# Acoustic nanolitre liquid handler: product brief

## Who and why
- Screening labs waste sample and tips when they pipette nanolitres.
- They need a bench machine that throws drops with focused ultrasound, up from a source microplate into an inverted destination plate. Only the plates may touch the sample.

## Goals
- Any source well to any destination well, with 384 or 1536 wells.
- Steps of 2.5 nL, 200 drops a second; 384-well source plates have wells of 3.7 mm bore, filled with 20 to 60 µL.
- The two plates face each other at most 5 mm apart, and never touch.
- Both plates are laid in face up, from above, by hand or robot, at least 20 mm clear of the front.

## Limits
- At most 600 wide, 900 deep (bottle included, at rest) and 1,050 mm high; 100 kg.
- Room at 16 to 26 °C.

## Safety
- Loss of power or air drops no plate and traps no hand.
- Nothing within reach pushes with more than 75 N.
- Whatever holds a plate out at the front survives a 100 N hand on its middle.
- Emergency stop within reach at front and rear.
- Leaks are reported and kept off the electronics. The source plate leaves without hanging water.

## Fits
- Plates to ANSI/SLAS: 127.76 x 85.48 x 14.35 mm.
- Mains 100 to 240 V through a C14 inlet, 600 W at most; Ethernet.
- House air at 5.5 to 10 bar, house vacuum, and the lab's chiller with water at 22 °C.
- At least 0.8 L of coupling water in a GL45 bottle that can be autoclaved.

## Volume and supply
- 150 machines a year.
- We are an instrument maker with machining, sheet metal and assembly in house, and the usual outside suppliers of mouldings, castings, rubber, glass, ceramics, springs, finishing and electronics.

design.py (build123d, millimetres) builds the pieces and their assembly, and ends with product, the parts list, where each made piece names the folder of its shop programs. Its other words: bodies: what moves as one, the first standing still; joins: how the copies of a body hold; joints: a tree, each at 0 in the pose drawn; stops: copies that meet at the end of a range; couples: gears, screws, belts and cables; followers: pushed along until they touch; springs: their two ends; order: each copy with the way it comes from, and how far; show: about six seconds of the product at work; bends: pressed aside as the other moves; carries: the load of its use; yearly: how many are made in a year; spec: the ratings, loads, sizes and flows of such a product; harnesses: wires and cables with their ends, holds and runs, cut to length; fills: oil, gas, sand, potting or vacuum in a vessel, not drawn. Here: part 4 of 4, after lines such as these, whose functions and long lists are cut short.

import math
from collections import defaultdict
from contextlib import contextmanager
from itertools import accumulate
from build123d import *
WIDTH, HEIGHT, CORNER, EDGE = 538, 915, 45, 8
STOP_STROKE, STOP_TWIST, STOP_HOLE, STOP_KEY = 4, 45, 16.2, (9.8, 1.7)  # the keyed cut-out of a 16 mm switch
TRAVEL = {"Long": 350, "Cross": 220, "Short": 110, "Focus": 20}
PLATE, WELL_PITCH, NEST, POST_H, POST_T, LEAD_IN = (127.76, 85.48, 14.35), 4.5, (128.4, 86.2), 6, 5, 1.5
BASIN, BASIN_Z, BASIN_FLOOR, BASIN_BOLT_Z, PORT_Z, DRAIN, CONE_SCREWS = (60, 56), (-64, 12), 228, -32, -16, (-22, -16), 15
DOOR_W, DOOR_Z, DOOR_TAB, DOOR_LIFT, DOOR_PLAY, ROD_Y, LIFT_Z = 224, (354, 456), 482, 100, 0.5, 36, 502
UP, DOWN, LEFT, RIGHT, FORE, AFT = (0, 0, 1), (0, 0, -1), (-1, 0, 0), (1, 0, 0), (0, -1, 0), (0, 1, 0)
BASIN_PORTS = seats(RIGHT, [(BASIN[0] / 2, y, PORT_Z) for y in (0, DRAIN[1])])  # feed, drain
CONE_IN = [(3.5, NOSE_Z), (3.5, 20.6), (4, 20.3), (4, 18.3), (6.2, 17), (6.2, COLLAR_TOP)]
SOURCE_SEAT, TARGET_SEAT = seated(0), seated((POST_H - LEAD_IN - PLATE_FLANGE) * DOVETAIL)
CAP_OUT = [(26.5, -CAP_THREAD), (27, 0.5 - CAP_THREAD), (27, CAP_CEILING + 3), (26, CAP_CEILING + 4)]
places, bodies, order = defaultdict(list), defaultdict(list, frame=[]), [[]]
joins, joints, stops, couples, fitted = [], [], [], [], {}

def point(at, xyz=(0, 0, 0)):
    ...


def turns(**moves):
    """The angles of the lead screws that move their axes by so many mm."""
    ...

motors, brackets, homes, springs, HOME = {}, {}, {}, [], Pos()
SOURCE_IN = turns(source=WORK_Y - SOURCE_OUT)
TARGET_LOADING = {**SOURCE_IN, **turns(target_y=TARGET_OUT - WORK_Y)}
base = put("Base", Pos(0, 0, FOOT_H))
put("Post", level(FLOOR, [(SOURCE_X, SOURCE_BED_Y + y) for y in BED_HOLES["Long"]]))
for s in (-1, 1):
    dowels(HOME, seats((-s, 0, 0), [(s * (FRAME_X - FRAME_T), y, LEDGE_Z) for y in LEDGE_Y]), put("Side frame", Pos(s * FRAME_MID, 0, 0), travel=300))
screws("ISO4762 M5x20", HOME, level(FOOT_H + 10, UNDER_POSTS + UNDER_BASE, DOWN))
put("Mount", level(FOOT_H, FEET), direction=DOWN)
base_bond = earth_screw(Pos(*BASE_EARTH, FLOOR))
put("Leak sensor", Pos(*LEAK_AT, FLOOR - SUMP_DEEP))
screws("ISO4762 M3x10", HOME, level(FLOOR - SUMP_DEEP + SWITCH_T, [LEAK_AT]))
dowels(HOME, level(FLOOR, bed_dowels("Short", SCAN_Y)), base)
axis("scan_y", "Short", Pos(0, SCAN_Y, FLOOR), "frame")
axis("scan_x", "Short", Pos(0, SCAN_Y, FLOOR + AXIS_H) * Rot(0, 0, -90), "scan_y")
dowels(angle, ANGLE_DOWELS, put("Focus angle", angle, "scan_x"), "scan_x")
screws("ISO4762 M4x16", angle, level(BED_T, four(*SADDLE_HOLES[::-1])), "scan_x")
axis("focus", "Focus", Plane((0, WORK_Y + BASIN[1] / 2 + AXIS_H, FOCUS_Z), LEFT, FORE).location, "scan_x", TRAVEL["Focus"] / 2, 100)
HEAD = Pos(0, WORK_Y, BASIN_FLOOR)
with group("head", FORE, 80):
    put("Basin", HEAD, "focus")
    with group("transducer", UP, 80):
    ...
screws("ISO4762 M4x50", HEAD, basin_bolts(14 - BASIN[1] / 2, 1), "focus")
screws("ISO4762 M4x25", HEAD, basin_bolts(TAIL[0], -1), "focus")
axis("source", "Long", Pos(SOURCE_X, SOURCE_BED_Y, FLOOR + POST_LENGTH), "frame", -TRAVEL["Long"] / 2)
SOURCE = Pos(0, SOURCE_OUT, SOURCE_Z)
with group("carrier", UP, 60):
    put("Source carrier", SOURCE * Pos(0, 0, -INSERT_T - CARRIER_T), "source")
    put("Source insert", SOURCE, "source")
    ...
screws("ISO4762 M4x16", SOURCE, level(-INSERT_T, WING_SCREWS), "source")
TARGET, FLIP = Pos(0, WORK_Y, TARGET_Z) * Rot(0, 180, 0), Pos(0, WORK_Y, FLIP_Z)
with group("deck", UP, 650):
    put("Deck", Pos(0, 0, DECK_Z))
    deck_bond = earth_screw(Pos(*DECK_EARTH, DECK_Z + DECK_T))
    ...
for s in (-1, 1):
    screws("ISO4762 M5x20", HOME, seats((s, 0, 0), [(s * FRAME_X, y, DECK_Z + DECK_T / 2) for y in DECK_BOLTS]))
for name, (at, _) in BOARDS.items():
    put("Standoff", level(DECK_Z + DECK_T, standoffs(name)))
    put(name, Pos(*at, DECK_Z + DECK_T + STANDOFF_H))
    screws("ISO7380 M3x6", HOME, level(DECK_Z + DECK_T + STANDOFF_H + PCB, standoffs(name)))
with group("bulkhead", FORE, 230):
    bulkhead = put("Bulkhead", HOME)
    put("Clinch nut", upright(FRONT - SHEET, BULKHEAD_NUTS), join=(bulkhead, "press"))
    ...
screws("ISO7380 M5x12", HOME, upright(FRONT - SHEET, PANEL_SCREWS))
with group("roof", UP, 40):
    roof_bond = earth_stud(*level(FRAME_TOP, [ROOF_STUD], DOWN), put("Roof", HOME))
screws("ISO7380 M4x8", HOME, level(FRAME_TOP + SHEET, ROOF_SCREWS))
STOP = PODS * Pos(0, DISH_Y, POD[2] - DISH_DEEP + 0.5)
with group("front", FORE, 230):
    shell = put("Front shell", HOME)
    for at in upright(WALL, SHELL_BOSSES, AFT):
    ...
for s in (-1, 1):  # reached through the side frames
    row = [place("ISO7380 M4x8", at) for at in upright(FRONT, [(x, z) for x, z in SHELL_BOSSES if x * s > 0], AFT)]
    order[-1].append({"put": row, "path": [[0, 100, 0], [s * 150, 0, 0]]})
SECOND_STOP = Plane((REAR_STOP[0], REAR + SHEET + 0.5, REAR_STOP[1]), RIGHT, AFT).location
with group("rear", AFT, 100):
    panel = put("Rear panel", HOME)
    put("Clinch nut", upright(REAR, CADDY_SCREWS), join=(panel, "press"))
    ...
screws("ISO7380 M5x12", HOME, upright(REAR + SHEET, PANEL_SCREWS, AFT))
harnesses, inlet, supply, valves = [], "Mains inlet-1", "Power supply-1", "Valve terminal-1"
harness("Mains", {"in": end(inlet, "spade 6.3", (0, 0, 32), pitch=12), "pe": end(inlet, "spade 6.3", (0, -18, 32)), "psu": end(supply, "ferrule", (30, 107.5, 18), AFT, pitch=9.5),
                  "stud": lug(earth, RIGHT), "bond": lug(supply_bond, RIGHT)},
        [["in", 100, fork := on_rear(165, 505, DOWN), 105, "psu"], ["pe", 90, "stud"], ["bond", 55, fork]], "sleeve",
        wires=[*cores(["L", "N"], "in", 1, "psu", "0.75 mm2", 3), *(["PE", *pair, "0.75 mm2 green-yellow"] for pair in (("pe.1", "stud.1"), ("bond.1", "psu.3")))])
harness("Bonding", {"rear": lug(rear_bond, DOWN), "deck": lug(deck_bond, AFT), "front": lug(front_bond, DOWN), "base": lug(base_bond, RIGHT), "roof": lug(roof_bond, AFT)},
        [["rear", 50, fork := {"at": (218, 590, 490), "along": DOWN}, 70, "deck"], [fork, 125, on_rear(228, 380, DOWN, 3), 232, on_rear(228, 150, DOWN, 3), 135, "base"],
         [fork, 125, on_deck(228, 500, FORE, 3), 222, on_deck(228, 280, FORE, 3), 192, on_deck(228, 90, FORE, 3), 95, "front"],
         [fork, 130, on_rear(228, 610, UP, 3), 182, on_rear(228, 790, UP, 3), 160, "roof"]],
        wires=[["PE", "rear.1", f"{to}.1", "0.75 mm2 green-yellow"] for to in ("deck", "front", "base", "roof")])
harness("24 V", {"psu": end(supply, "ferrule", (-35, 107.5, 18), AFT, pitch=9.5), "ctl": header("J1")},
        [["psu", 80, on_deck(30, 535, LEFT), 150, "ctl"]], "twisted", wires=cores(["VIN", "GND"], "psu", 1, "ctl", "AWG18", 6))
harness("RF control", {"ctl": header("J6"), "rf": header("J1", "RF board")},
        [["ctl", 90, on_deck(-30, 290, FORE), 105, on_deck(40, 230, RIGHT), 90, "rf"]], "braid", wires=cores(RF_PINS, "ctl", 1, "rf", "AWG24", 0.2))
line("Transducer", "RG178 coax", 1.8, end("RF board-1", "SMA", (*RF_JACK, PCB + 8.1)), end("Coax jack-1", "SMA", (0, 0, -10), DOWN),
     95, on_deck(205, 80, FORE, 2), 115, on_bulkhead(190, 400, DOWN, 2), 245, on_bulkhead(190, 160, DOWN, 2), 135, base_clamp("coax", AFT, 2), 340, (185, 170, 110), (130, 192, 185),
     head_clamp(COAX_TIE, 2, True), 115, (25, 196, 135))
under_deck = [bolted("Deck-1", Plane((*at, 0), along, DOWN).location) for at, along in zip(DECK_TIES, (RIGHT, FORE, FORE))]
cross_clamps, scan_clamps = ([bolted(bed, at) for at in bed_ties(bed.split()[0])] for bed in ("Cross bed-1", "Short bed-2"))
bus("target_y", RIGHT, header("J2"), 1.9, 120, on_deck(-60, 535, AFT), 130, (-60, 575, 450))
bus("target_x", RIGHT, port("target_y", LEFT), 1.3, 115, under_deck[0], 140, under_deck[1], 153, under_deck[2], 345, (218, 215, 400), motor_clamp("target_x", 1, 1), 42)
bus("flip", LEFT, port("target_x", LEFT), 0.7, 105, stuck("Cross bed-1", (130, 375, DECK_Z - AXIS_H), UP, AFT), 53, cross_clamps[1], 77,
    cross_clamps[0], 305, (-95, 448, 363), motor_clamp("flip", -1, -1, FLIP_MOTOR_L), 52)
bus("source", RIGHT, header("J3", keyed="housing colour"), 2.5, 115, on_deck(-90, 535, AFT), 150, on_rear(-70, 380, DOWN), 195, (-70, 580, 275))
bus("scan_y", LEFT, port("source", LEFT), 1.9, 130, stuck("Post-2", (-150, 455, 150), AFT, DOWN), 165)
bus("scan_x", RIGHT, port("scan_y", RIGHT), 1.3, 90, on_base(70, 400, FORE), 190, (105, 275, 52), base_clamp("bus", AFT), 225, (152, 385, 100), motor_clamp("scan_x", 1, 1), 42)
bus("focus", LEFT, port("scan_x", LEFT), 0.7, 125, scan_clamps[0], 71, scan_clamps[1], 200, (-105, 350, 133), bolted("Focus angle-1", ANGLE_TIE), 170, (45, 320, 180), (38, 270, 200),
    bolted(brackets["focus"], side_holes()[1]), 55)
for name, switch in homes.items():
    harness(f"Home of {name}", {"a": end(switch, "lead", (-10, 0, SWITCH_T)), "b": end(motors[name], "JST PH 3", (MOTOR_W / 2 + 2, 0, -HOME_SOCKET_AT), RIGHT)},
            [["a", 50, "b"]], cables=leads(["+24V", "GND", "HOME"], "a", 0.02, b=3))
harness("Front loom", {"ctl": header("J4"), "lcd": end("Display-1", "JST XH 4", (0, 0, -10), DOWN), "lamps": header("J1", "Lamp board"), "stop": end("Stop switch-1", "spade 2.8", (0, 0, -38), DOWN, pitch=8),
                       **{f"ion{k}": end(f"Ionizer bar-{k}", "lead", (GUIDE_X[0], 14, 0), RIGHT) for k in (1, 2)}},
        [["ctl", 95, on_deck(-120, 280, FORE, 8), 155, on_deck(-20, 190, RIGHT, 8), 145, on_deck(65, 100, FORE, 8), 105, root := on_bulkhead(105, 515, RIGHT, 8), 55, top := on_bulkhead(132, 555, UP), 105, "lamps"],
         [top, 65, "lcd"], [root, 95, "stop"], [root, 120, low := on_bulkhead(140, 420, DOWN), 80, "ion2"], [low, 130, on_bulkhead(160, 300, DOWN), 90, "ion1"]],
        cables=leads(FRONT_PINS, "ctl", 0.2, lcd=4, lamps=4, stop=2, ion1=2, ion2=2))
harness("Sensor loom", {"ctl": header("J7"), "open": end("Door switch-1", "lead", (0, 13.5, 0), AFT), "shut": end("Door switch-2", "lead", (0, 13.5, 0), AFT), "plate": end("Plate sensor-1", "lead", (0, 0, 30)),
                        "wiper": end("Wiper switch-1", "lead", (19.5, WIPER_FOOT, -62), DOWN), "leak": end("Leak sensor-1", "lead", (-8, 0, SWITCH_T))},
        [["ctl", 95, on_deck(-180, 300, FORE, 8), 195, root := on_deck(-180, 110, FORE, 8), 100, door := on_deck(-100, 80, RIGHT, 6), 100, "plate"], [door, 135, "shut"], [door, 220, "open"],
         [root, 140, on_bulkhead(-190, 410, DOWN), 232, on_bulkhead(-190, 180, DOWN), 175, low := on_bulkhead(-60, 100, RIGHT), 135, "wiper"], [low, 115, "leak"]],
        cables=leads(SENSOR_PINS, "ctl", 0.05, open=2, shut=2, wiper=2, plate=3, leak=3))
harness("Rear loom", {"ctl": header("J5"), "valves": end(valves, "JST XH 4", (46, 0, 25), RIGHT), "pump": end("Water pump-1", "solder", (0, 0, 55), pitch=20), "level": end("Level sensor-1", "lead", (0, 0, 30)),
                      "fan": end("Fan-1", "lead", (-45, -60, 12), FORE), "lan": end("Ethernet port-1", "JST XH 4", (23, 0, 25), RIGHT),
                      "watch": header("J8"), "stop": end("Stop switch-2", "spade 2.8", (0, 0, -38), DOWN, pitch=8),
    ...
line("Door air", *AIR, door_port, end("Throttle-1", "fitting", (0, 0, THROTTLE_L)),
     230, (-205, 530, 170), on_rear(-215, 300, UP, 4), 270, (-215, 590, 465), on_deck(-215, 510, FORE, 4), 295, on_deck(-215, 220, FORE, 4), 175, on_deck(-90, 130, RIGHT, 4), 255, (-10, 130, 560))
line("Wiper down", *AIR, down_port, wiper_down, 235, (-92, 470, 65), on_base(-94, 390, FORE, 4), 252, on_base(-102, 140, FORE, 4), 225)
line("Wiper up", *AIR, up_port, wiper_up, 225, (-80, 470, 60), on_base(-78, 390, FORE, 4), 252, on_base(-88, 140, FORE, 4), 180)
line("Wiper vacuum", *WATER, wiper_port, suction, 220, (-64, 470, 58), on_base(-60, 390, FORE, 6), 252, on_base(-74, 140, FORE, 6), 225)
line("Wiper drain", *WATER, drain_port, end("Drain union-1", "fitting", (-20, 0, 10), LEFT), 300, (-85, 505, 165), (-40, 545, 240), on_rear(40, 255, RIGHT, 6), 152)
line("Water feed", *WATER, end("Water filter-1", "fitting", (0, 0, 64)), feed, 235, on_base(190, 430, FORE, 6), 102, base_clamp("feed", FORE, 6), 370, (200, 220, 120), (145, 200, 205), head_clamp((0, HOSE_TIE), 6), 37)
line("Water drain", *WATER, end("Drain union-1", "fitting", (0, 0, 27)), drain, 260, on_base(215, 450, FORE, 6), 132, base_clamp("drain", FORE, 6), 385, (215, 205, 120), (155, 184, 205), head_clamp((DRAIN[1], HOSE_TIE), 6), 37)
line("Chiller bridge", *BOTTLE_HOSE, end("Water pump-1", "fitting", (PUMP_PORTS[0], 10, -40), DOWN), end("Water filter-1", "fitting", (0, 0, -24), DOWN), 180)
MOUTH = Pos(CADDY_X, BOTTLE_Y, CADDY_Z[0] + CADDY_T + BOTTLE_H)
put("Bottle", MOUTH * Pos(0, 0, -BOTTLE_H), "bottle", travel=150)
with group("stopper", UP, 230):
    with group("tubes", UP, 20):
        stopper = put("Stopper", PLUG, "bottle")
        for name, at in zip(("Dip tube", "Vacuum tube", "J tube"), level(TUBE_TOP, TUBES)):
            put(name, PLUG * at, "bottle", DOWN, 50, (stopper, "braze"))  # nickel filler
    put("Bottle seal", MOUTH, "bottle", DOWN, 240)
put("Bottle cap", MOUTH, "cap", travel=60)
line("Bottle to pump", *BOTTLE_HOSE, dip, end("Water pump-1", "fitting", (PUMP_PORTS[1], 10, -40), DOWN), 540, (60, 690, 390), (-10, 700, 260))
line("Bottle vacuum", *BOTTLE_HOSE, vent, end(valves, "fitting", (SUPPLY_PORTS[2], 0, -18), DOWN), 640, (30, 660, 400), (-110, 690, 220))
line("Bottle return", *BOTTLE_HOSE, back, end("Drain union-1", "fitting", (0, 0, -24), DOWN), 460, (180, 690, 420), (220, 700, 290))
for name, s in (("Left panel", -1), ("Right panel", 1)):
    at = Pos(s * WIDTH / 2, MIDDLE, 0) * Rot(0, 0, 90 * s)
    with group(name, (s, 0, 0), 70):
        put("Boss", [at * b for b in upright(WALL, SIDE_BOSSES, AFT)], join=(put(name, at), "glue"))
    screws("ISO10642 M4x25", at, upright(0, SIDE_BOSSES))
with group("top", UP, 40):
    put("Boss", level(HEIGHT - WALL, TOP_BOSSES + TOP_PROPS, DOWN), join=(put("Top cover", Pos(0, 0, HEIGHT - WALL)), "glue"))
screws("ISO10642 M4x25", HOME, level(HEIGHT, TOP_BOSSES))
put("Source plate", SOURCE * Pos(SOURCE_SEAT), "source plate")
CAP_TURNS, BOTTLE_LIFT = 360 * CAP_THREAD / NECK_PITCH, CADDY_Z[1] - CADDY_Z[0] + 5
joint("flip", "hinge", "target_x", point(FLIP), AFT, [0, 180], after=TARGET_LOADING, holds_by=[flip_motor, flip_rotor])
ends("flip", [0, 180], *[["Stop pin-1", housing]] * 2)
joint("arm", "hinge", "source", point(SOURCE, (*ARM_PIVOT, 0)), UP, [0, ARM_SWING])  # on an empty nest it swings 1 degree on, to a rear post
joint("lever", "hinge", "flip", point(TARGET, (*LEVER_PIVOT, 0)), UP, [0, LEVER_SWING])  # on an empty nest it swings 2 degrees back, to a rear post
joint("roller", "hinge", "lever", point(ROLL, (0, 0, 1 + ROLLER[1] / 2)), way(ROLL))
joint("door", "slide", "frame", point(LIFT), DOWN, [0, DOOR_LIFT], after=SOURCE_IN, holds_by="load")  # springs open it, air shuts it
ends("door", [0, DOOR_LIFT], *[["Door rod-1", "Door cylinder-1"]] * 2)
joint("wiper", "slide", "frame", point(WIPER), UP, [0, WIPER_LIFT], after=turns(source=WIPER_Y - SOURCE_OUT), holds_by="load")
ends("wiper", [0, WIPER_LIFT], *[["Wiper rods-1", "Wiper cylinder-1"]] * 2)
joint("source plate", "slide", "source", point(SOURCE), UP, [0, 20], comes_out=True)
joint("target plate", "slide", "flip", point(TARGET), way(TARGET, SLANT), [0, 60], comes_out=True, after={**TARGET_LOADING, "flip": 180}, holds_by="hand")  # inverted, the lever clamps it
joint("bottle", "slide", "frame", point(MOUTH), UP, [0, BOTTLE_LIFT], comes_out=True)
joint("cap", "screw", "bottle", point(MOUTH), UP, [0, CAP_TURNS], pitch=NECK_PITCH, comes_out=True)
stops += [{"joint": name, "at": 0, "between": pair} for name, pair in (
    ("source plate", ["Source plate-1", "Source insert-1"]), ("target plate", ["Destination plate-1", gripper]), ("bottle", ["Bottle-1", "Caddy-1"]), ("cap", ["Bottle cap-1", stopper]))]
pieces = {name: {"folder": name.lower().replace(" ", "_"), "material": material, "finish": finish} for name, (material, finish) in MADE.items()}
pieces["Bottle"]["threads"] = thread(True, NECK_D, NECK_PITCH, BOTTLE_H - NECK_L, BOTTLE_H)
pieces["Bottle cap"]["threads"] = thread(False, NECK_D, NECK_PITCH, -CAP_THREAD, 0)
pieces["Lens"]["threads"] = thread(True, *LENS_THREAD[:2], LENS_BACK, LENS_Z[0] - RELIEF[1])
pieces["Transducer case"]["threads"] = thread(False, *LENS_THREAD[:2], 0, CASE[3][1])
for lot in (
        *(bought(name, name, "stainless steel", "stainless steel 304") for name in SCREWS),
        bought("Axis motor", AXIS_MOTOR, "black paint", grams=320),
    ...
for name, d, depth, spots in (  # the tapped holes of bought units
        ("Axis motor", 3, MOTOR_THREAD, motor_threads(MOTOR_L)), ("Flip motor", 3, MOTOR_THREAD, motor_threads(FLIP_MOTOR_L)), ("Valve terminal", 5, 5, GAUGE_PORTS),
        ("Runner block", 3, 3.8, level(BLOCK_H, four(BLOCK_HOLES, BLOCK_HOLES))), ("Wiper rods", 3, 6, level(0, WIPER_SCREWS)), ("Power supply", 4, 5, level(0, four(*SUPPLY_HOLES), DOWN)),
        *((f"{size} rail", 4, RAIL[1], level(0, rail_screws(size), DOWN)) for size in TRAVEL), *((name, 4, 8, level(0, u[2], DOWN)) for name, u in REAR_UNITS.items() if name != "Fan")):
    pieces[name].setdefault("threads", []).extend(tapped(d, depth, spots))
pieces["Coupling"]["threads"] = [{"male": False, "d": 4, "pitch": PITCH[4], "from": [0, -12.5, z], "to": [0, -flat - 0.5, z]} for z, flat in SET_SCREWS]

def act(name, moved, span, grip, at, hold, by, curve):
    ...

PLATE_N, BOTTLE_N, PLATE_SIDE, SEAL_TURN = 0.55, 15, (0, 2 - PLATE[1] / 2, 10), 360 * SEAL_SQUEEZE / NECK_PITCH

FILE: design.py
ON_CAP, ON_SEAL = point(MOUTH, (CAP_OUT[1][0], 0, 0)), [["Bottle seal-1", "Bottle-1"], ["Bottle cap-1", "Bottle-1"]]
PLATES = [("source plate", "Source plate-1", point(SOURCE * Pos(SOURCE_SEAT), PLATE_SIDE), "Source insert-1"), ("target plate", "Destination plate-1", point(TARGET * Pos(TARGET_SEAT), PLATE_SIDE), gripper)]
BUTTONS = [("stop", "Stop button-1", STOP, pod), ("rear stop", "Stop button-2", SECOND_STOP, panel)]
acts = [*(act("plate in nest", moved, (20, 0), *where, ["weight"], [[20, -PLATE_N], [0.2, -PLATE_N], [0, 1]]) for moved, *where in PLATES),
        *(act("lift", moved, (0, 20), *where, ["weight"], [[0, PLATE_N], [20, PLATE_N]]) for moved, *where in PLATES),
        *(act("press stop", name + ".slide", (0, STOP_STROKE), button, point(at, (0, 0, 20)), host, ["a bought latch"], [[0, 0], [0.3, 6], [2.5, 15], [3, 8], [STOP_STROKE, 15]]) for name, button, at, host in BUTTONS),
        *(act("release stop", name + ".turn", (0, STOP_TWIST), button, point(at, (15, 0, 15)), host, ["a bought latch"], [[0, 30], [40, 100], [STOP_TWIST, 50]]) for name, button, at, host in BUTTONS),
        act("screw cap open", "cap", (0, CAP_TURNS), "Bottle cap-1", ON_CAP, "Bottle-1", ON_SEAL, [[0, 900], [SEAL_TURN, 40], [CAP_TURNS, 15]]),
        act("lift", "bottle", (0, BOTTLE_LIFT), "Bottle-1", point(MOUTH, (20.5, 0, -23)), "Caddy-1", ["weight", "water"], [[0, BOTTLE_N], [BOTTLE_LIFT, BOTTLE_N]]),
        act("screw cap close", "cap", (CAP_TURNS, 0), "Bottle cap-1", ON_CAP, "Bottle-1", ON_SEAL, [[CAP_TURNS, 15], [SEAL_TURN, 40], [0, 1800]])]

product = {
    "name": "Acoustic nanolitre liquid handler", "yearly": 150, "pieces": pieces, "bodies": bodies, "joins": joins, "joints": joints, "stops": stops,
    "couples": couples, "springs": springs, "order": order[0], "harnesses": harnesses,
    "followers": [{"joint": "arm", "between": ["Gripper arm-1", "Door guide-1"], "toward": 1}, {"joint": "lever", "between": ["Roller-1", "Cam-1"], "toward": -1}],
    "bends": [["Wiper blade-1", "Source plate-1"]],
    "fills": [{"in": "Bottle-1", "of": "water", "litres": 0.9}], "carries": [{"on": ["Source insert-1"], "newtons": 10}],
    "show": [{"light": True, "seconds": 0.2}, {"move": SOURCE_IN, "seconds": 0.9}, {"move": TARGET_LOADING, "seconds": 0.8}, {"move": {"flip": 180}, "seconds": 0.7},
             {"move": {"flip": 0}, "seconds": 0.7}, {"move": turns(target_y=0), "seconds": 0.8}, {"move": turns(focus=-18), "seconds": 0.3},
             *({"move": turns(scan_x=x * WELL_PITCH, scan_y=y * WELL_PITCH, target_x=u * WELL_PITCH), "seconds": 0.4} for x, y, u in ((-7.5, 3.5, 8), (7.5, -3.5, -8), (0.5, 0.5, 0))),
             {"move": {"door": DOOR_LIFT}, "seconds": 0.6}],
    "spec": {
        "size": [WIDTH, None, HEIGHT], "volts": 230, "watts": 600, "range_c": [16, 26], "meets": ["water"],  # 600 W is the mains rating; these units draw about 130 W
        "mates": [["Source insert-1", "SBS nest"], [gripper, "SBS nest"], ["Source plate-1", "SBS plate"], ["Source plate-1", "wells 384"], ["Bottle-1", "GL45 neck"], ["Bottle cap-1", "GL45 cap"]],
        "wetted": [f"{name}-1" for name in ("Source plate", "Destination plate", "Basin", "Nose cone", "Lens", "Lens O-ring", "Cone O-ring", "Hose barb", "Wiper", "Wiper blade", "Bottle", "Stopper", "Bottle seal", "Dip tube", "J tube")],
        "flows": [{"of": "water", "bar": 0.3, "in": point(HEAD * BASIN_PORTS[0], (0, 0, 12)), "out": point(HEAD, (0, 0, CONE_IN[0][1] - 1)), "bore": 2},
                  {"of": "water", "bar": 0.3, "in": point(HEAD, (*DRAIN, -1)), "out": point(HEAD * BASIN_PORTS[1], (0, 0, 12)), "bore": 2}],
        "work": [{"drive": f"{name} screw", "by": "motor", "out": name, "travel": TRAVEL[size], "newtons": 30, "rated": 280}
                 for name, size in (("source", "Long"), ("target_y", "Long"), ("target_x", "Cross"), ("scan_x", "Short"), ("scan_y", "Short"), ("focus", "Focus"))],
        "loads": [*({"on": copy, "newtons": 100, "way": DOWN} for copy in ("Source carrier-1", gripper, "Caddy-1")), {"in": "Bottle-1", "bar": -0.88}],
        "acts": acts},
}
